Small hotels and owners of old country houses want a wooden bench for two, with a back, arms and a loose cushion, to stand against the wall of a hall or bedroom. Guests sit down to take off shoes, lean back, and push on the arms to get up; many are elderly. Staff sweep underneath, carry the bench between rooms in pairs by its arms, and wash the cushion's cover.

It should look at home among dark 17th-century French country furniture, also from close by, so no metal may show. Rooms are heated: the air is dry in winter and damp in summer, and the bench must not split or work loose.

The maker is a small joinery that works with a local upholsterer. It makes 40 a year to order. There is no money for moulds or dies, and few hours for hand fitting.

| Need | Target or limit |
|---|---|
| Overall width | 1300 mm at most |
| Overall depth, to pass doorways upright | 800 mm at most |
| Clear width per sitter | 420 mm at least |
| Cushion top above floor, unloaded | 480 to 600 mm |
| Back support | up to 800 mm above floor at least |
| Free height underneath | 250 mm at least |
| Seat load in service | 1600 N, the support under the cushion sagging 4 mm at most |
| Seat overload, once | 4000 N without breaking |
| Leaning on the back | 450 N |
| Pushing on an arm | 700 N down, 400 N outward |
| Yearly room humidity | 30 to 65% |
| Mass | 55 kg at most |
| Cost to make | 1,500 euros at most |

---

**What two sitters and a doorway ask for**

Three loads shape the frame: weight on the seat, a push back at the top, and an outward push on an arm. The floor must stay free to 250 mm, so the legs get no low stretchers. The joints at seat height must do that work.

I set the wooden seat at 400 mm and the cushion's seam height at 115 mm. With its crown the cushion reaches about 534 mm. The arms end at 795 mm and the top rail at 901 mm.

**Four posts and thin walls**

| Choice | Alternative | Why it loses |
|---|---|---|
| Upright rear posts | Raked 10° above the seat | With posts 1060 mm high, 660 × tan 10° = 116 mm more depth, so 836 mm against 800; each post also needs a wider plank |
| Tall rails at the seat | Low stretchers | They block the broom |
| Frame with panels | 30 mm solid sides and back | About 8 litres more wood, 6 kg |
| One back panel with four raised fields | Middle rail, two uprights and four panels | Three more frame pieces and six more tenons, against the cost aim |
| Oak | Softwood | Lighter, but crushes under the tenons |

The last row costs mass. If the overload sits over one front corner, the rail's tenon presses on its mortise floor with 4000 / (21.8 × 60) = 3.1 MPa across the grain. Softwood is graded at about 2.5 MPa; oak takes more.

**Bringing the weight into the rails**

Three seat boards, 172 × 20 mm, run lengthwise on three bearers 420 mm apart. With 1600 N on one board midway between bearers, the board sags 1600 × 420³ / (48 × 11,000 × 114,700) = 2.0 mm. Bearers and rails add about 0.5 mm. Two bearers 840 mm apart would let the board sag eight times as far, 16 mm.

A bearer is 36 × 60 mm and spans 527.5 mm. With 1600 N at its middle it sees 1600 × 527.5 / 4 / 21,600 = 9.8 MPa. Its tenons reach 38 mm into the long rails, so they load them near their middle plane. Boards on ledges would twist the rails.

The front rail is 55 × 105 mm. The rear one is 70 × 105 mm, flush with its posts, so it closes the deck. The side rails carry no seat weight.

**Tenons that share a post**

The front posts are 60 × 100 mm, the rear ones 90 × 70 mm. The long rails' tenons sit low, 295 to 343 mm above the floor; the side rails' mortises start at 350 mm. In the rear posts these cross in plan, and that height difference keeps them apart. The front post's 100 mm depth also leaves 4 mm of wood between them from front to back.

An outward push of 400 N at the arm's top acts 476 mm above the front rail's tenon. If that tenon worked alone, it would see 190,400 / 8,300 = 23 MPa.

**Through tenons that can be tightened**

A blind tenon in the 60 mm front post could be glued over about 48 mm. A through tenon gets the full 60 mm, and leaves room for a peg outside. The two long rails and the top rail therefore pass through the posts and stand out 35 mm. This takes 70 mm of width, which the limit allows.

Each 10 mm peg has a flat at 8° against the post, so it works as a wedge. Its head stands out 16 mm, which leaves 16 × tan 8° = 2.2 mm of draw. A 90 mm post shrinks about 1.5%, or 1.4 mm, so a tap after a dry winter takes it up. At least 32 mm of tenon lies beyond the peg's centre. Glue goes on the 60 mm next to the shoulder only, so the rear post can shrink toward the shoulder.

The top rail's tenons are 80 mm high and swell about 1.2 mm in height, in posts that do not grow with them. A close mortise, with 0.2 mm of play, would lack 1 mm. Theirs are 82 mm high and leave 2 mm free above the tenon, which is glued on its lower 60 mm only and so grows upward.

Arms and side rails have blind tenons 48 mm long, each glued and crossed by a flush 8 mm peg. If the whole 450 N lean falls on one end, two feet share it. Each side-rail tenon then takes 225 × 368 = 83 N·m from the leg below it. The post above adds about 225 × 198 = 45 N·m if arm and rail share its bending. Together that is 128,000 / 3,800 = 34 MPa if the tenon works alone.

**Panels that may swell**

Across the grain oak moves about 1.5% in a year: 5 mm on a 350 mm side panel, 6 mm on the 400 mm back. The grain runs horizontally, so the movement is in height. Side panels float in 14 mm grooves with 4 mm of room above and below, centred by foam pads. The back is glued only at its foot, along the grain of the rear rail. Its ends slide in the posts and its top grows into a 10 mm slot.

**A cushion with a cover that comes off**

The cushion is 980 × 572 mm, between front posts 990 mm apart. They hold it sideways only; a non-slip underside or a front stop must be added, and isn't in the model yet. Its 966 × 558 × 110 mm foam core, wrapped in wadding, keeps the cover taut. An 800 mm zip at the rear lets the core out. Velvet and piping must be ordered washable, with their shrinkage stated.

**Forty a year without moulds**

| Pieces | Material | Process | What it asks of the shape |
|---|---|---|---|
| Posts | Oak | Planed, sawn, routed from four sides; finials cut on the rear ones | Round groove ends; through mortises squared with a hollow chisel |
| Rails, bearers | Oak | Planed, tenons and mortises routed | Corners of blind mortises drilled out for square tenons |
| Arms | Oak | Outline routed, edges rounded | Notch no tighter than the cutter |
| Panels | Oak | Strips glued up, fields routed | Raised fields on one face only |
| Seat boards | Oak | Sawn, planed and drilled | Plain outlines |
| Pegs | Oak | Turned; flats routed on the tenon pegs | Stock drill sizes |
| Cover | Fabric | Cut flat, sewn | 12 mm seam allowance |
| Core | Foam | Sawn from block | Plain block |

All oak gets a dark staining oil, kept off glue faces.

Bought: 4 × 40 mm stainless screws, since oak's tannin attacks plain steel; foam pads; wadding; piping cord; the zip. The cushion hides the screws.

**Closing the frame**

1. Build each end: side rail into front post, panel into its grooves, arm down, rear post on, four flush pegs.
2. Glue the bearers between the long rails and the back panel's foot into the rear rail.
3. Slide this frame and the top rail into one end, then close the other end onto them.
4. Drive the tenon pegs dry.
5. Screw down the boards and lay on the cushion.

**Against the brief**

| Target | Verdict |
|---|---|
| Width | Met: 1180 mm over the tenons |
| Depth | Met: 720 mm over the arm scrolls |
| Width per sitter | Met: 465 mm at the rear posts, the narrowest place |
| Cushion top | Met: about 534 mm |
| Back support | Met: 901 mm |
| Free height | Met: 295 mm under the long rails |
| 1600 N | Met: about 2.5 mm sag; 15 MPa in a board |
| 4000 N | To be tested; worked stresses are 37 MPa in a board, 24 MPa in a bearer and, with the load beside one rail, 1.5 × 4000 / 797 = 7.5 MPa of shear in a bearer's tenon, or over one corner 1.5 × 4000 / 1,042 = 5.8 MPa in a long rail's. Graded oak is good for about 30 MPa in bending and 4 in shear, clear oak for about 90 and 12, so boards, bearers, long rails and side rails must be ordered clear and straight-grained |
| Leaning, 450 N | To be tested, for racking and at the back panel's free top edge; 34 MPa worked in the side-rail tenons |
| Arm, 700 N down | Met: 700 × 56.5 / 13,300 = 3 MPa at the notch behind the scroll, against about 30 |
| Arm, 400 N outward | To be tested; 23 MPa worked |
| Carrying by the arms | Joints met: 330 N an arm is 0.07 MPa on one post tenon's glue. Grip to be tried: fingers get 14 mm outside the panel and 32 mm inside; if that is too little, the panels must be set further in |
| Humidity | To be tested; the panels have room |
| Mass | Missed: 75 litres of oak at 0.70 to 0.85 kg/l, plus about 3 kg of cushion, is 56 to 67 kg. Before release all the oak together must be thinned to (55 − 3) / 0.85 = 61 litres; that raises sag and stresses, which must be worked out again |
| Cost | Not costed; upright posts, the single back panel and the plain hidden deck serve it. Oak, hours and the upholsterer's price must be added up before release |
| 40 a year | Suits the joinery's ordinary tools; no mould or die |

I keep oak for its bearing strength, but not the excess mass, which two people have to carry; lifting off the cushion first helps only a little. Other weak spots are the upright back, the line of light above the back panel, and the many router set-ups. The 2 mm gap above each top tenon also shows on the posts' outer faces. Whether the back's angle and these gaps will do is still to be asked of a buyer, at a sample. The model still has the full 75 litres of oak.

design.py (build123d, millimetres) builds the pieces and their assembly, and ends with product, the parts list, where each made piece names the folder of its shop programs. Its other words: bodies: what moves as one, the first standing still; joins: how the copies of a body hold; order: each copy with the way it comes from, and how far; carries: the load of its use; yearly: how many are made in a year; spec: the ratings, loads, sizes and flows of such a product.

FILE: design.py
"""Panelled oak settle with pegged through tenons and a loose velvet cushion."""
import math

from build123d import *


# Posts
WIDTH = 1110  # over the posts
SIDE_SPAN = 490  # between a front and a rear post
FRONT_W, FRONT_D, FRONT_H = 60, 100, 730
REAR_W, REAR_D, REAR_H = 90, 70, 1060
POST_R, FOOT_CHAMFER = 5, 4
NECK_Z, NECK_IN = 994, 10  # the shoulder under the finial
KNOB_IN, KNOB_R = 1, 26
NECK_R = 3  # cove at the root of the finial

# Rails and arms
SEAT_Z = 400
RAIL_H, RAIL_R = 105, 12  # long seat rails
FRONT_RAIL_T, REAR_RAIL_T = 55, REAR_D  # the rear one is flush with its posts, and so closes the deck
FRONT_RAIL_Y = 35
SIDE_T, SIDE_H, SIDE_R = 55, 80, 3
TOP_T, TOP_H, TOP_R, TOP_Z = 45, 105, 8, 796
ARM_H, ARM_R = 65, 6
NOSE = 60  # the scroll stands out from the front post
NOTCH_Z = 25
NOTCH_R = 3.5  # root of the notch behind the scroll

# Joints
PLAY = 0.2
RELIEF_D, RELIEF_IN = 7, 2.4  # the corners of blind mortises are drilled out for the square tenons
CUTTER_R = 5  # at the stopped ends of grooves
PROUD, TENON_CHAMFER = 35, 2  # through tenons, outside the posts
SEAT_TENON = (22, 48)  # thick, high
TOP_MORTISE, TOP_TENON_UP = (18, 82), 20  # the rail's shoulder covers it
TOP_SWELL = 2  # free above the tenon, which swells 1.2 in height
SIDE_TENON, SIDE_TENON_UP = (18, 36), 30
ARM_TENON, ARM_TENON_UP = (18, 40), 15
POST_TENON = (18, 50)  # under the arm
MORTISE_DEPTH, GLUE_ROOM = 50, 2
KEY_D, KEY_L, KEY_OUT = 10, 50, 16  # pegs through the projecting tenons, their heads standing out in front
TOP_KEY_UPS = (39, 75)  # two in each top tenon, above the rail's underside
WEDGE, WEDGE_FROM = 8, 1  # a sloping flat faces the post, in a hole as slanted: the head has 2.2 of draw left, and a post shrinks 1.4
KEY_TIGHT = 0.05  # they are driven dry until they wedge, and can be tapped up later
PEG_D, PEG_L, PEG_END = 8, 54, 25
PEG_PLAY, LEAD_L, LEAD_IN, HEAD_CHAMFER = 0.05, 4, 1, 0.5  # the flush pegs are glued, and every peg has a tapered point

# Panels
GROOVE_W, GROOVE_DEPTH, PANEL_R = 14, 14, 2
END_ROOM, SWELL_ROOM = 1.6, 4  # at the bottom of the grooves
SPACER_L, SPACER_W, SPACER_T, SPACER_PITCH = 25, 10, 6, 360  # foam pads centre the side panels
PANEL_SET = 14  # side panel, behind the outer faces of the posts
STEP_H, STEP_W, STEP_BEVEL = 4, 10, 3  # each field rises in two bevelled steps
SIDE_BORDER = 28
BACK_TOP = 786
BACK_FIELD = (428, 154)  # long, high; the lower pair is as high as the upper
FIELD_TOP, FIELD_GAP_X, FIELD_GAP_Z = 18, 24, 38

# Seat deck
BOARDS, BOARD_W, BOARD_T, BOARD_GAP, BOARD_R = 3, 172, 20, 3, 1.5
DECK_ROOM = 2  # at the ends of the boards
BEARER_T, BEARER_H, BEARER_PITCH = 36, 60, 420  # three bearers hand the whole seat load to the long rails
BEARER_TENON, BEARER_DEPTH = (18, 45), 40
SCREW_D, SCREW_HEAD, CLEAR_D, PILOT_D, PILOT_DEPTH = 4, 8, 4.5, 2.8, 24  # for countersunk wood screws 4 mm
SCREW_L, SCREW_SINK, SCREW_PAIR = 40, 0.5, 60  # heads lie under the surface

# Cushion
CUSHION_L, CUSHION_D, CUSHION_R, CUSHION_Y = 980, 572, 6, 300
SEAM_H, CROWN, PIPING_D = 115, 20, 4
CLOTH, FOLD_R = 1, 1
ALLOWANCE, MITRE = 12, 40  # beyond the stitches on every edge of the cover; it is notched at the corners, where the seams are taken in past the notches
FOAM_H, FOAM_IN = 110, 7
ZIP_L, ZIP_GAP, ZIP_TAPE, CHAIN_W, CHAIN_T = 800, 14, 32, 6.5, 2.5  # no. 5, between the folded edges of two bands
SLIDER = (22, 12, 5)

# Sizes that follow
SIDE_X, REAR_X = (WIDTH - FRONT_W) / 2, (WIDTH - REAR_W) / 2
SIDE_Y, REAR_Y = FRONT_D + SIDE_SPAN / 2, FRONT_D + SIDE_SPAN + REAR_D / 2
FRONT_SPAN, REAR_SPAN, OVERALL = WIDTH - 2 * FRONT_W, WIDTH - 2 * REAR_W, WIDTH + 2 * PROUD
RAIL_Z, SIDE_Z, DECK_Z = SEAT_Z - RAIL_H, SEAT_Z - SIDE_H, SEAT_Z - BOARD_T
BLIND_L = MORTISE_DEPTH - GLUE_ROOM
PEG_IN = BLIND_L - PEG_END  # from the shoulder
PEG_HOLE, COUNTERSINK = PEG_L + GLUE_ROOM, SCREW_HEAD + 2 * SCREW_SINK
KEY_OFF = (KEY_D + KEY_TIGHT) / 2 * math.cos(math.radians(WEDGE)) + WEDGE_FROM * math.sin(math.radians(WEDGE))  # from the flat to the middle of the head
TOP_TENON = (TOP_MORTISE[0], TOP_MORTISE[1] - TOP_SWELL + PLAY)
SEAT_MORTISE_Z = RAIL_Z + SEAT_TENON[1] / 2
TOP_MORTISE_Z = TOP_Z + TOP_TENON_UP + TOP_MORTISE[1] / 2
SIDE_MORTISE_Z = SIDE_Z + SIDE_TENON_UP + SIDE_TENON[1] / 2
ARM_MORTISE_Z = FRONT_H + ARM_TENON_UP + ARM_TENON[1] / 2
ARM_L = FRONT_D + SIDE_SPAN
GROOVE_OUT = (FRONT_W - GROOVE_W) / 2 - PANEL_SET  # from the middle of arm and side rail
GROUND_T = GROOVE_W - PLAY
BACK_GROOVE_TOP = TOP_Z + CUTTER_R
BACK_Z = SEAT_Z - GROOVE_DEPTH
PANEL_Z = BACK_Z + SWELL_ROOM
SIDE_PANEL = (SIDE_SPAN + 2 * (GROOVE_DEPTH - END_ROOM), FRONT_H - SEAT_Z + 2 * (GROOVE_DEPTH - SWELL_ROOM))
SIDE_FIELD = (SIDE_SPAN - 2 * SIDE_BORDER, FRONT_H - SEAT_Z - 2 * SIDE_BORDER)
SIDE_FIELDS = [(0, SIDE_PANEL[1] / 2)]
BACK_PANEL = (REAR_SPAN + 2 * (GROOVE_DEPTH - END_ROOM), BACK_TOP - BACK_Z)
BACK_FIELDS = [(i * (BACK_FIELD[0] + FIELD_GAP_X) / 2, BACK_PANEL[1] - FIELD_TOP - BACK_FIELD[1] / 2 - k * (BACK_FIELD[1] + FIELD_GAP_Z)) for k in (1, 0) for i in (-1, 1)]
DECK_FRONT, DECK_REAR = FRONT_RAIL_Y + FRONT_RAIL_T / 2, REAR_Y - REAR_RAIL_T / 2
BEARER_L, BEARER_Y, BEARER_Z = DECK_REAR - DECK_FRONT, (DECK_FRONT + DECK_REAR) / 2, DECK_Z - BEARER_H
BEARER_XS, BEARER_MORTISE_UP = (-BEARER_PITCH, 0, BEARER_PITCH), BEARER_Z + BEARER_TENON[1] / 2 - RAIL_Z
BOARD_L = FRONT_SPAN - 2 * DECK_ROOM
BOARD_YS = [BEARER_Y + (k - (BOARDS - 1) / 2) * (BOARD_W + BOARD_GAP) for k in range(BOARDS)]
SCREW_YS = [y + k * SCREW_PAIR / 2 for y in BOARD_YS for k in (-1, 1)]
FOLD = FOLD_R + CLOTH  # outer radius of a fold
HEM = 2 * FOLD  # a band and its turned allowance: top and bottom lie so far in
HEM_LEG = ALLOWANCE - math.pi / 2 * (FOLD_R + CLOTH / 2)  # the stitches lie in the middle of the fold
SKIRT = PIPING_D + ALLOWANCE  # what top and bottom turn in behind the piping
BAND_H = SEAM_H - 2 * PIPING_D
BAND_FRONT, BAND_SIDE = CUSHION_L - 2 * CUSHION_R, CUSHION_D - 2 * CUSHION_R
BAND_REAR = (BAND_FRONT - ZIP_L) / 2 - FOLD  # flat lengths, between corners and folds
ZIP_BAND_H = (BAND_H - ZIP_GAP) / 2
ON_FLOOR = (Align.CENTER, Align.CENTER, Align.MIN)


def mortise(w, h):
    with BuildSketch() as s:
        Rectangle(w, h)
        with GridLocations(w - 2 * RELIEF_IN, h - 2 * RELIEF_IN, 2, 2):
            Circle(RELIEF_D / 2)
    return s.sketch


def tenons(size, up, start, end, lead=0, both=True):
    """A tenon along X at each end of a rail. It bears on the floor of its mortise."""
    with BuildPart() as p:
        with BuildSketch(Plane.YZ.offset(start)), Locations((0, up)):
            Rectangle(size[0] - PLAY, size[1] - PLAY, align=(Align.CENTER, Align.MIN))
        extrude(amount=end - start)
        if lead:
            chamfer(p.edges().group_by(Axis.X)[-1], lead)
        if both:
            mirror(about=Plane.YZ)
    return p.part


def key_places(size, *ups):
    """The right and the left pegs of a rail with such tenons, their flats on the posts' outer faces."""
    return [Location((s * (WIDTH / 2 + KEY_OFF), -size[0] / 2 - KEY_OUT, z), (0, 0, s * WEDGE)) * Rotation(90, 0, 90 - 90 * s) for s in (1, -1) for z in ups]


SEAT_KEYS = key_places(SEAT_TENON, SEAT_MORTISE_Z - RAIL_Z)
TOP_KEYS = key_places(TOP_TENON, *TOP_KEY_UPS)


def post(w, d, h):
    with BuildPart() as p:
        Box(w, d, h, align=ON_FLOOR)
        chamfer(p.edges().group_by(Axis.Z)[0], FOOT_CHAMFER)
        with BuildSketch():
            RectangleRounded(w, d, POST_R)
        extrude(amount=h, mode=Mode.INTERSECT)
    return p.part


def finial_edge(w):
    """One side of the finial on a face w wide: shoulder, cove, flank and crown."""
    x, z = w / 2 - KNOB_IN - KNOB_R, REAR_H - KNOB_R
    root = Vector(w / 2 - NECK_IN - x, NECK_Z - z)
    touch = math.atan2(root.Y, root.X) + math.acos(KNOB_R / root.length)
    cheek = (x + KNOB_R * math.cos(touch), z + KNOB_R * math.sin(touch))
    with BuildLine() as edge:
        FilletPolyline((w / 2, NECK_Z), (w / 2 - NECK_IN, NECK_Z), cheek, radius=NECK_R)
        RadiusArc(cheek, (x, REAR_H), -KNOB_R)
    return edge.wire()


def finial_waste(w):
    with BuildSketch() as s:
        with BuildLine():
            add(edge := finial_edge(w))
            Polyline(edge @ 0, (w, NECK_Z), (w, REAR_H), edge @ 1)
        make_face()
        mirror(about=Plane.YZ)
    return s.sketch


def make_front_post_right():
    with BuildPart() as p:
        add(post(FRONT_W, FRONT_D, FRONT_H))
        with Locations((0, 0, FRONT_H)):
            Box(POST_TENON[0] - PLAY, POST_TENON[1] - PLAY, BLIND_L, align=ON_FLOOR)
        with BuildSketch(Plane.YZ), Locations((FRONT_RAIL_Y - FRONT_D / 2, SEAT_MORTISE_Z)):
            Rectangle(*SEAT_TENON)
        extrude(amount=FRONT_W, both=True, mode=Mode.SUBTRACT)
        back = Plane.XZ.offset(-FRONT_D / 2)
        with BuildSketch(back), Locations((0, SIDE_MORTISE_Z)):
            add(mortise(*SIDE_TENON))
        extrude(amount=MORTISE_DEPTH, mode=Mode.SUBTRACT)
        with BuildSketch(back), Locations((GROOVE_OUT, SIDE_MORTISE_Z)):
            RectangleRounded(GROOVE_W, ARM_MORTISE_Z - SIDE_MORTISE_Z, CUTTER_R, align=(Align.CENTER, Align.MIN))
        extrude(amount=GROOVE_DEPTH, mode=Mode.SUBTRACT)
        with Locations(Plane.YZ.offset(FRONT_W / 2)), Locations((FRONT_D / 2 - PEG_IN, SIDE_MORTISE_Z), (0, FRONT_H + PEG_IN)):
            Hole(PEG_D / 2, PEG_HOLE)
    return p.part


def make_front_post_left():
    return mirror(make_front_post_right(), Plane.YZ)


def make_rear_post_right():
    with BuildPart() as p:
        add(post(REAR_W, REAR_D, REAR_H))
        for plane, w in ((Plane.XZ, REAR_W), (Plane.YZ, REAR_D)):
            with BuildSketch(plane):
                add(finial_waste(w))
            extrude(amount=REAR_W, both=True, mode=Mode.SUBTRACT)
        with BuildSketch(Plane.YZ):
            for size, z in ((SEAT_TENON, SEAT_MORTISE_Z), (TOP_MORTISE, TOP_MORTISE_Z)):
                with Locations((0, z)):
                    Rectangle(*size)
        extrude(amount=REAR_W, both=True, mode=Mode.SUBTRACT)
        front = Plane.XZ.offset(REAR_D / 2).shift_origin((SIDE_X - REAR_X, -REAR_D / 2, 0))
        with BuildSketch(front):
            for size, z in ((SIDE_TENON, SIDE_MORTISE_Z), (ARM_TENON, ARM_MORTISE_Z)):
                with Locations((0, z)):
                    add(mortise(*size))
        extrude(amount=-MORTISE_DEPTH, mode=Mode.SUBTRACT)
        with BuildSketch(front), Locations((GROOVE_OUT, SIDE_MORTISE_Z)):
            RectangleRounded(GROOVE_W, ARM_MORTISE_Z - SIDE_MORTISE_Z, CUTTER_R, align=(Align.CENTER, Align.MIN))
        extrude(amount=-GROOVE_DEPTH, mode=Mode.SUBTRACT)
        with BuildSketch(Plane.YZ.offset(-REAR_W / 2)), Locations((0, DECK_Z)):
            RectangleRounded(GROOVE_W, BACK_GROOVE_TOP - DECK_Z, CUTTER_R, align=(Align.CENTER, Align.MIN))
        extrude(amount=GROOVE_DEPTH, mode=Mode.SUBTRACT)
        with Locations(Plane.YZ.offset(REAR_W / 2)), Locations(*[(PEG_IN - REAR_D / 2, z) for z in (SIDE_MORTISE_Z, ARM_MORTISE_Z)]):
            Hole(PEG_D / 2, PEG_HOLE)
    return p.part


def make_rear_post_left():
    return mirror(make_rear_post_right(), Plane.YZ)


def seat_rail(span, thick, inward):
    """A long rail with through tenons, and the bearers' mortises in the face that looks inward along Y."""
    with BuildPart() as p:
        Box(span, thick, RAIL_H, align=ON_FLOOR)
        outer, inner = list(p.edges().filter_by(Axis.X).group_by(Axis.Y))[::inward]
        fillet(outer, RAIL_R)
        fillet(inner, SIDE_R)
        add(tenons(SEAT_TENON, 0, span / 2, OVERALL / 2, TENON_CHAMFER))
        with Locations(*SEAT_KEYS):
            Hole(KEY_D / 2, KEY_L)
        with BuildSketch(Plane.XZ.offset(-inward * thick / 2)), Locations(*[(x, BEARER_MORTISE_UP) for x in BEARER_XS]):
            add(mortise(*BEARER_TENON))
        extrude(amount=inward * BEARER_DEPTH, mode=Mode.SUBTRACT)
    return p.part


def make_front_rail():
    return seat_rail(FRONT_SPAN, FRONT_RAIL_T, 1)


def make_rear_rail():
    with BuildPart() as p:
        add(seat_rail(REAR_SPAN, REAR_RAIL_T, -1))
        with Locations((0, 0, RAIL_H - GROOVE_DEPTH)):
            Box(REAR_SPAN, GROOVE_W, GROOVE_DEPTH, align=ON_FLOOR, mode=Mode.SUBTRACT)
    return p.part


def make_top_rail():
    with BuildPart() as p:
        Box(REAR_SPAN, TOP_T, TOP_H, align=ON_FLOOR)
        fillet(p.edges().filter_by(Axis.X), TOP_R)
        add(tenons(TOP_TENON, TOP_TENON_UP, REAR_SPAN / 2, OVERALL / 2, TENON_CHAMFER))
        with Locations(*TOP_KEYS):
            Hole(KEY_D / 2, KEY_L)
    return p.part


def make_side_rail():
    """Along X, its outer face toward -Y."""
    with BuildPart() as p:
        Box(SIDE_SPAN, SIDE_T, SIDE_H, align=ON_FLOOR)
        fillet(p.edges().filter_by(Axis.X), SIDE_R)
        add(tenons(SIDE_TENON, SIDE_TENON_UP, SIDE_SPAN / 2, SIDE_SPAN / 2 + BLIND_L))
        with Locations((0, -GROOVE_OUT, SIDE_H - GROOVE_DEPTH)):
            Box(SIDE_SPAN, GROOVE_W, GROOVE_DEPTH, align=ON_FLOOR, mode=Mode.SUBTRACT)
        with Locations(Plane.XZ), Locations(*[(k * (SIDE_SPAN / 2 + PEG_IN), SIDE_MORTISE_Z - SIDE_Z) for k in (-1, 1)]):
            Hole(PEG_D / 2)
    return p.part


def arm_edge():
    """The arm from the side: along its top, round the scroll, through the notch and back along its underside."""
    r = ARM_H / 2
    curl = NOSE - r - 2 * NOTCH_R
    with BuildLine() as edge:
        Line((ARM_L, ARM_H), (r - NOSE, ARM_H))
        ThreePointArc((r - NOSE, ARM_H), (-NOSE, r), (r - NOSE, 0))
        RadiusArc((r - NOSE, 0), (-2 * NOTCH_R, curl), -curl)
        Line((-2 * NOTCH_R, curl), (-2 * NOTCH_R, NOTCH_Z))
        ThreePointArc((-2 * NOTCH_R, NOTCH_Z), (-NOTCH_R, NOTCH_Z + NOTCH_R), (0, NOTCH_Z))
        Polyline((0, NOTCH_Z), (0, 0), (ARM_L, 0))
    return edge.wire()


def make_arm_right():
    """Along X from the front face of its post, its outer face toward -Y."""
    with BuildPart() as p:
        with BuildSketch(Plane.XZ):
            with BuildLine():
                add(arm_edge())
                Line((ARM_L, 0), (ARM_L, ARM_H))
            make_face()
        extrude(amount=FRONT_W / 2, both=True)
        fillet([e for f in p.faces().filter_by(Axis.Y) for e in f.edges() if e.center().X < ARM_L], ARM_R)
        add(tenons(ARM_TENON, ARM_TENON_UP, ARM_L, ARM_L + BLIND_L, both=False))
        with BuildSketch(), Locations((FRONT_D / 2, 0)):
            add(mortise(*POST_TENON), rotation=90)
        extrude(amount=MORTISE_DEPTH, mode=Mode.SUBTRACT)
        with BuildSketch(), Locations((FRONT_D - GROOVE_DEPTH - CUTTER_R, -GROOVE_OUT)):
            RectangleRounded(ARM_L, GROOVE_W, CUTTER_R, align=(Align.MIN, Align.CENTER))
        extrude(amount=GROOVE_DEPTH, mode=Mode.SUBTRACT)
        with Locations(Plane.XZ.offset(FRONT_W / 2)), Locations((FRONT_D / 2, PEG_IN), (ARM_L + PEG_IN, ARM_MORTISE_Z - FRONT_H)):
            Hole(PEG_D / 2, PEG_HOLE)
    return p.part


def make_arm_left():
    return mirror(make_arm_right(), Plane.XZ)


def panel(size, field, centres):
    """Upright, its grain along X and its fields toward -Y."""
    with BuildPart() as p:
        Box(size[0], GROUND_T, size[1], align=ON_FLOOR)
        fillet(p.edges().filter_by(Axis.X), PANEL_R)
        for step in (0, 1):
            with BuildSketch(Plane.XZ.offset(GROUND_T / 2 + step * STEP_H)), Locations(*centres):
                Rectangle(field[0] - 2 * step * STEP_W, field[1] - 2 * step * STEP_W)
            extrude(amount=STEP_H)
            chamfer(p.edges().group_by(Axis.Y)[0], STEP_BEVEL)
    return p.part


def make_side_panel():
    return panel(SIDE_PANEL, SIDE_FIELD, SIDE_FIELDS)


def make_back_panel():
    return panel(BACK_PANEL, BACK_FIELD, BACK_FIELDS)


def make_spacer():
    """As squeezed in its groove."""
    with BuildPart() as p:
        Box(SPACER_L, SPACER_W, SWELL_ROOM, align=ON_FLOOR)
    return p.part


def make_bearer():
    with BuildPart() as p:
        Box(BEARER_L, BEARER_T, BEARER_H, align=ON_FLOOR)
        fillet(p.edges().filter_by(Axis.X), BOARD_R)
        add(tenons(BEARER_TENON, 0, BEARER_L / 2, BEARER_L / 2 + BEARER_DEPTH - GLUE_ROOM))
        with Locations(*[(y - BEARER_Y, 0, BEARER_H) for y in SCREW_YS]):
            Hole(PILOT_D / 2, PILOT_DEPTH)
    return p.part


def make_seat_board():
    with BuildPart() as p:
        Box(BOARD_L, BOARD_W, BOARD_T, align=ON_FLOOR)
        fillet(p.edges().filter_by(Axis.X), BOARD_R)
        with Locations((0, 0, BOARD_T)), GridLocations(BEARER_PITCH, SCREW_PAIR, len(BEARER_XS), 2):
            CounterSinkHole(CLEAR_D / 2, COUNTERSINK / 2, counter_sink_angle=90)
    return p.part


def peg(d, length):
    """Its head at the origin, its point toward -Z."""
    r = d / 2
    with BuildPart() as p:
        with BuildSketch(Plane.XZ):
            Polygon((0, 0), (0, -length), (r - LEAD_IN, -length), (r, LEAD_L - length), (r, -HEAD_CHAMFER), (r - HEAD_CHAMFER, 0), align=None)
        revolve(axis=Axis.Z)
    return p.part


def make_tenon_peg():
    """A round-backed wedge, its flat toward -X."""
    with BuildPart() as p:
        add(peg(KEY_D + KEY_TIGHT, KEY_L))
        split(bisect_by=Plane.YZ.rotated((0, -WEDGE, 0)).offset(-KEY_OFF))
    return p.part


def make_joint_peg():
    return peg(PEG_D - PEG_PLAY, PEG_L)


def make_screw():
    r, head = SCREW_D / 2, SCREW_HEAD / 2
    with BuildPart() as p:
        with BuildSketch(Plane.XZ):
            Polygon((0, 0), (0, -SCREW_L), (r, 1.2 * SCREW_D - SCREW_L), (r, r - head), (head, 0), align=None)
        revolve(axis=Axis.Z)
    return p.part


def cushion_plan(inset):
    with BuildSketch() as s:
        RectangleRounded(CUSHION_L - 2 * inset, CUSHION_D - 2 * inset, max(CUSHION_R - inset, CLOTH))
    return s.sketch

def crowned(under, start):
    """The cushion's shape inside the bands' allowances, from the height start up to its crown, so far under the face of the cloth."""
    n = 11
    net = [[(CUSHION_L * (i / n - 0.5), CUSHION_D * (k / n - 0.5), SEAM_H - CLOTH - under + CROWN * (0 < i < n and 0 < k < n)) for k in range(n + 1)] for i in range(n + 1)]
    with BuildPart() as p:
        with BuildSketch(Plane.XY.offset(start)):
            add(cushion_plan(HEM + under))
        extrude(amount=SEAM_H + CROWN)
        extrude(Face.make_bezier_surface(net), amount=2 * SEAM_H, dir=(0, 0, -1), mode=Mode.INTERSECT)
    return p.part


def make_foam_core():
    with BuildPart() as p:
        with BuildSketch(Plane.XY.offset(CLOTH)):
            add(cushion_plan(FOAM_IN))
        extrude(amount=FOAM_H)
    return p.part

def make_wadding():
    """Wrapped over the foam's top and sides. As the cover squeezes it, which keeps the cloth taut; it swells between the allowances."""
    with BuildPart() as p:
        add(crowned(CLOTH, HEM))
        with BuildSketch(Plane.XY.offset(SKIRT + CLOTH)):
            add(cushion_plan(CLOTH))
            split(bisect_by=Plane.XZ.offset(-BAND_SIDE / 2))
        extrude(amount=SEAM_H - 2 * (SKIRT + CLOTH))
        add(make_foam_core(), mode=Mode.SUBTRACT)
    return p.part


def make_cover_top():
    """Cut flat; the filling gives it its crown."""
    with BuildPart() as p:
        add(crowned(0, SEAM_H - SKIRT))
        add(crowned(CLOTH, 0), mode=Mode.SUBTRACT)
    return p.part


def make_cover_bottom():
    """Flat, its allowances turned up along the whole of each side and clipped at the corners."""
    length, depth, r = CUSHION_L - 2 * HEM, CUSHION_D - 2 * HEM, 2 * CLOTH
    with BuildPart() as p:
        for plane, across, along in ((Plane.YZ, depth, length), (Plane.XZ, length, depth)):
            with BuildSketch(plane) as fold:
                Rectangle(across, SKIRT, align=(Align.CENTER, Align.MIN))
                fillet(fold.vertices().group_by(Axis.Y)[0], r)
                with Locations((0, CLOTH)):
                    RectangleRounded(across - 2 * CLOTH, 2 * SKIRT, CLOTH, align=(Align.CENTER, Align.MIN), mode=Mode.SUBTRACT)
            extrude(amount=along / 2 - r - CLOTH / 2, both=True)
    return p.part


def hem(length):
    """The allowance of an edge along X, turned back over cloth that lies toward -Y, face down."""
    with BuildPart() as p:
        with BuildSketch(Plane.YZ), Locations((0, FOLD)):
            Circle(FOLD)
            Circle(FOLD_R, mode=Mode.SUBTRACT)
            split(bisect_by=Plane.YZ)
        extrude(amount=(length - CLOTH) / 2, both=True)
        with BuildSketch(Plane.XY.offset(HEM)):
            Trapezoid(length - CLOTH, HEM_LEG, MITRE, rotation=180, align=(Align.CENTER, Align.MIN))
        extrude(amount=-CLOTH)
    return p.part


def hemmed(length, height, ends=()):
    """A flat stretch of band, face down, hemmed along both edges and across the ends given (1 toward +X, -1 toward -X)."""
    width = height - HEM
    with BuildPart() as p:
        Box(length, width, CLOTH, align=ON_FLOOR)
        with PolarLocations(0, 2), Locations((0, width / 2)):
            add(hem(length))
        for k in ends:
            add(hem(width).moved(Location((k * length / 2, 0), -90 * k)))
    return p.part


def make_cover_band():
    """Round the front and both sides to the zip bands, where its end seams are pressed open."""
    front = Plane((0, -CUSHION_D / 2, 0), (1, 0, 0), (0, 1, 0))
    side = Plane((CUSHION_L / 2, 0, 0), (0, 1, 0), (-1, 0, 0))
    rear = Plane(((BAND_FRONT - BAND_REAR) / 2, CUSHION_D / 2, 0), (-1, 0, 0), (0, -1, 0))
    with BuildPart() as p:
        with BuildSketch():
            add(cushion_plan(0))
            add(cushion_plan(CLOTH), mode=Mode.SUBTRACT)
            Rectangle(ZIP_L + HEM, CUSHION_D, align=(Align.CENTER, Align.MIN), mode=Mode.SUBTRACT)
        extrude(amount=BAND_H / 2 - FOLD, both=True)
        add([front * hemmed(BAND_FRONT, BAND_H), side * hemmed(BAND_SIDE, BAND_H), rear * hemmed(BAND_REAR, BAND_H, [1])])
        mirror(about=Plane.YZ)
    return p.part


def make_zip_band():
    return hemmed(ZIP_L - HEM, ZIP_BAND_H, [1, -1])


def make_zip():
    with BuildPart() as p:
        with BuildSketch():
            Rectangle(ZIP_L + 2 * ALLOWANCE, ZIP_TAPE)
        extrude(amount=-CLOTH)
        Box(ZIP_L, CHAIN_W, CHAIN_T - CLOTH, align=ON_FLOOR)
        with Locations((ZIP_L / 2 - SLIDER[0], 0, 0)):
            Box(*SLIDER, align=ON_FLOOR)
    return p.part


def make_piping():
    with BuildPart() as p:
        path = cushion_plan(HEM - PIPING_D / 2).wire()
        with BuildSketch(Plane(path @ 0, z_dir=path % 0)):
            Circle(PIPING_D / 2)
        sweep(path=path)
    return p.part


HANDS = {"right": 1, "left": -1}
PEGS = [(FRONT_D - PEG_IN, SIDE_MORTISE_Z), (ARM_L + PEG_IN, SIDE_MORTISE_Z), (FRONT_D / 2, FRONT_H + PEG_IN), (ARM_L + PEG_IN, ARM_MORTISE_Z)]

if __name__ == "__main__":
    side_rail, side_panel, bearer = make_side_rail(), make_side_panel(), make_bearer()
    seat_board, tenon_peg, joint_peg, screw = make_seat_board(), make_tenon_peg(), make_joint_peg(), make_screw()
    zip_band, piping, spacer = make_zip_band(), make_piping(), make_spacer()
    sides = HANDS.values()
    side_panels = [Location((s * (SIDE_X + GROOVE_OUT), SIDE_Y, PANEL_Z), (0, 0, -90 * s)) for s in sides]
    front_rail, rear_rail, top_rail = Location((0, FRONT_RAIL_Y, RAIL_Z)), Location((0, REAR_Y, RAIL_Z)), Location((0, REAR_Y, TOP_Z))
    keys = [rail * place for rail, places in ((front_rail, SEAT_KEYS), (rear_rail, SEAT_KEYS), (top_rail, TOP_KEYS)) for place in places]
    panel_edges = [place * Location((0, 0, z)) for place in side_panels for z in (-SWELL_ROOM, SIDE_PANEL[1])]
    cushion = Location((0, CUSHION_Y, SEAT_Z))
    assembly = Compound(children=[
        Location((SIDE_X, FRONT_D / 2, 0)) * make_front_post_right(),  # Front post right-1
        Location((-SIDE_X, FRONT_D / 2, 0)) * make_front_post_left(),  # Front post left-1
        Location((REAR_X, REAR_Y, 0)) * make_rear_post_right(),  # Rear post right-1
        Location((-REAR_X, REAR_Y, 0)) * make_rear_post_left(),  # Rear post left-1
        Location((SIDE_X, 0, FRONT_H), (0, 0, 90)) * make_arm_right(),  # Arm right-1
        Location((-SIDE_X, 0, FRONT_H), (0, 0, 90)) * make_arm_left(),  # Arm left-1
        *[Location((s * SIDE_X, SIDE_Y, SIDE_Z), (0, 0, 90 * s)) * side_rail for s in sides],  # Side rail
        *[place * side_panel for place in side_panels],  # Side panel
        front_rail * make_front_rail(),  # Front rail-1
        rear_rail * make_rear_rail(),  # Rear rail-1
        top_rail * make_top_rail(),  # Top rail-1
        Location((0, REAR_Y, BACK_Z)) * make_back_panel(),  # Back panel-1
        *[edge * Location((k * SPACER_PITCH / 2, 0, 0)) * spacer for edge in panel_edges for k in (-1, 1)],  # Panel spacer
        *[place * tenon_peg for place in keys],  # Tenon peg
        *[Location((s * WIDTH / 2, y, z), (0, 90 * s, 0)) * joint_peg for s in sides for y, z in PEGS],  # Joint peg
        *[Location((x, BEARER_Y, BEARER_Z), (0, 0, 90)) * bearer for x in BEARER_XS],  # Bearer
        *[Location((0, y, DECK_Z)) * seat_board for y in BOARD_YS],  # Seat board
        *[Location((x, y, SEAT_Z - SCREW_SINK)) * screw for y in SCREW_YS for x in BEARER_XS],  # Board screw
        cushion * make_foam_core(),  # Foam core-1
        cushion * make_wadding(),  # Wadding-1
        cushion * make_cover_top(),  # Cover top-1
        cushion * make_cover_bottom(),  # Cover bottom-1
        cushion * Location((0, 0, SEAM_H / 2)) * make_cover_band(),  # Cover band-1
        *[cushion * Location((0, CUSHION_D / 2, (SEAM_H + k * (ZIP_BAND_H + ZIP_GAP)) / 2), (90, 0, 0)) * zip_band for k in (-1, 1)],  # Zip band
        cushion * Location((0, CUSHION_D / 2 - HEM, SEAM_H / 2), (-90, 0, 0)) * make_zip(),  # Zip-1
        *[cushion * Location((0, 0, z)) * piping for z in (PIPING_D / 2, SEAM_H - PIPING_D / 2)],  # Piping
    ])


def copies(name, count, first=1):
    return [f"{name}-{first + k}" for k in range(count)]


def put(names, way, travel):
    return {"put": names, "from": way, "travel": travel}


def end_steps(hand, n):
    pads = copies("Panel spacer", 4, 4 * n - 3)
    return [{"put": [f"Front post {hand}-1"]}, put([f"Side rail-{n}"], BACK, 60),
            {"group": f"{hand} panel", "steps": [{"put": [f"Side panel-{n}"]}, put(pads[:2], DOWN, 10), put(pads[2:], UP, 10)]}, put([f"@{hand} panel"], UP, 360),
            put([f"Arm {hand}-1"], UP, 60), put([f"Rear post {hand}-1"], BACK, 60), put(copies("Joint peg", 4, 4 * n - 3), [HANDS[hand], 0, 0], 70)]


def wedge_steps(hand, n):
    s, slant = HANDS[hand], math.radians(WEDGE)
    return [put(list(keyed(n)), [s * math.sin(slant), -math.cos(slant), 0], 60)]


def keyed(n):
    """The tenon pegs of one end, each with its rail."""
    return {f"Tenon peg-{k}": f"{rail} rail-1" for k, rail in ((n, "Front"), (2 + n, "Rear"), (3 + 2 * n, "Top"), (4 + 2 * n, "Top"))}


def end_joins(hand, n):
    front, rear, arm, rail = f"Front post {hand}-1", f"Rear post {hand}-1", f"Arm {hand}-1", f"Side rail-{n}"
    pads = copies("Panel spacer", 4, 4 * n - 3)
    # Every tenon is glued on its cheeks. A through tenon takes glue only on 60 x 60 at most, next to its shoulder, so that the post shrinks toward the shoulder; a top tenon takes it at its foot, and swells upward
    glued = [("Front rail-1", front), ("Rear rail-1", rear), ("Top rail-1", rear),
             (rail, front), (rail, rear), (arm, front), (arm, rear),
             *zip(2 * copies("Joint peg", 4, 4 * n - 3), (front, rear, arm, rear, rail, rail, front, arm)), *[(pad, f"Side panel-{n}") for pad in pads]]
    # A side panel floats unglued in its grooves, and is also pinched between its pads
    return [*[[*pair, "glue"] for pair in glued], *[[*pair, "press"] for pair in keyed(n).items()], *[[pad, rail, "rests"] for pad in pads[:2]]]


UP, DOWN, BACK, RIGHT = [0, 0, 1], [0, 0, -1], [0, 1, 0], [1, 0, 0]
STAIN, VELVET = "#55301f oak", "#b9694a fabric"
OAK = ["Front post right", "Front post left", "Rear post right", "Rear post left", "Arm right", "Arm left", "Side rail", "Side panel",
       "Front rail", "Rear rail", "Top rail", "Back panel", "Tenon peg", "Joint peg", "Bearer", "Seat board"]
MADE = {**dict.fromkeys(OAK, ("oak", STAIN)), **dict.fromkeys(["Cover top", "Cover bottom", "Cover band", "Zip band"], ("fabric", VELVET)),
        "Foam core": ("foam", "foam")}
BEARERS, ZIP_BANDS = copies("Bearer", len(BEARER_XS)), copies("Zip band", 2)
SEAMS = [("Cover band-1", "Cover top-1"), ("Cover band-1", "Cover bottom-1"), ("Zip band-1", "Cover bottom-1"), ("Zip band-2", "Cover top-1"),
         *[(band, other) for band in ZIP_BANDS for other in ("Zip-1", "Cover band-1")], ("Zip-1", "Cover band-1"),
         ("Piping-1", "Cover bottom-1"), ("Piping-2", "Cover top-1")]

product = {
    "name": "Panelled oak settle",
    "yearly": 40,
    "pieces": {
        **{name: {"folder": name.lower().replace(" ", "_"), "material": material, "finish": finish} for name, (material, finish) in MADE.items()},
        "Board screw": {"bought": f"WOOD {SCREW_D}x{SCREW_L}", "material": "stainless steel 304", "finish": "stainless steel"},
        "Panel spacer": {"bought": f"self-adhesive foam panel spacer {SPACER_L} x {SPACER_W} x {SPACER_T}", "material": "foam", "finish": "black foam", "grams": 0.1},
        "Wadding": {"bought": "polyester upholstery wadding 25 mm", "material": "foam", "finish": "white felt"},
        "Piping": {"bought": f"velvet piping cord {PIPING_D} mm", "material": "fabric", "finish": VELVET, "grams": 25},
        "Zip": {"bought": f"nylon coil zip no. 5, {ZIP_L} mm", "material": "fabric", "finish": VELVET, "grams": 15},
    },
    "bodies": {"frame": []},
    "joins": [
        *end_joins("right", 1), *end_joins("left", 2),
        *[[bearer, rail, "glue"] for bearer in BEARERS for rail in ("Front rail-1", "Rear rail-1")],
        # Only the back's foot is glued, along the grain of both: its ends slide dry in the posts, and it swells into the slot above it
        ["Back panel-1", "Rear rail-1", "glue"],
        ["Wadding-1", "Foam core-1", "glue"], *[[*pair, "sew"] for pair in SEAMS],
        *[["Cover bottom-1", board, "rests"] for board in copies("Seat board", BOARDS)],
    ],
    "order": [
        {"group": "left end", "steps": end_steps("left", 2)}, {"put": ["@left end"]},
        {"group": "seat frame", "steps": [{"put": ["Front rail-1"]}, put(BEARERS, BACK, 50), put(["Rear rail-1"], BACK, 50), put(["Back panel-1"], UP, 30)]},
        put(["@seat frame"], RIGHT, 140), put(["Top rail-1"], RIGHT, 140),
        {"group": "right end", "steps": end_steps("right", 1)}, put(["@right end"], RIGHT, 140),
        *wedge_steps("right", 1), *wedge_steps("left", 2),
        put(copies("Seat board", BOARDS), UP, 450), put(copies("Board screw", 6 * BOARDS), UP, 50),
        {"group": "cushion", "steps": [
            {"put": ["Cover bottom-1"]}, put(["Piping-1"], UP, 20), put(["Foam core-1"], UP, 20), put(["Wadding-1"], UP, 120), put(["Cover top-1"], UP, 40),
            put(["Zip-1"], BACK, 20), put(["Cover band-1"], UP, 140), put(ZIP_BANDS, BACK, 20), put(["Piping-2"], UP, 30)]},
        put(["@cushion"], UP, 450),
    ],
    "carries": [{"on": copies("Seat board", BOARDS), "newtons": 1600}],
    "spec": {
        "size": [OVERALL, NOSE + ARM_L + REAR_D, REAR_H],  # over the tenons, scrolls and finials
        "loads": [{"on": "Front rail-1", "newtons": 1300, "way": DOWN}, {"on": "Top rail-1", "newtons": 450, "way": BACK},
                  {"on": "Back panel-1", "newtons": 450, "way": BACK}, {"on": "Arm right-1", "newtons": 700, "way": DOWN},
                  {"on": "Arm right-1", "newtons": 400, "way": RIGHT}],
    },
}
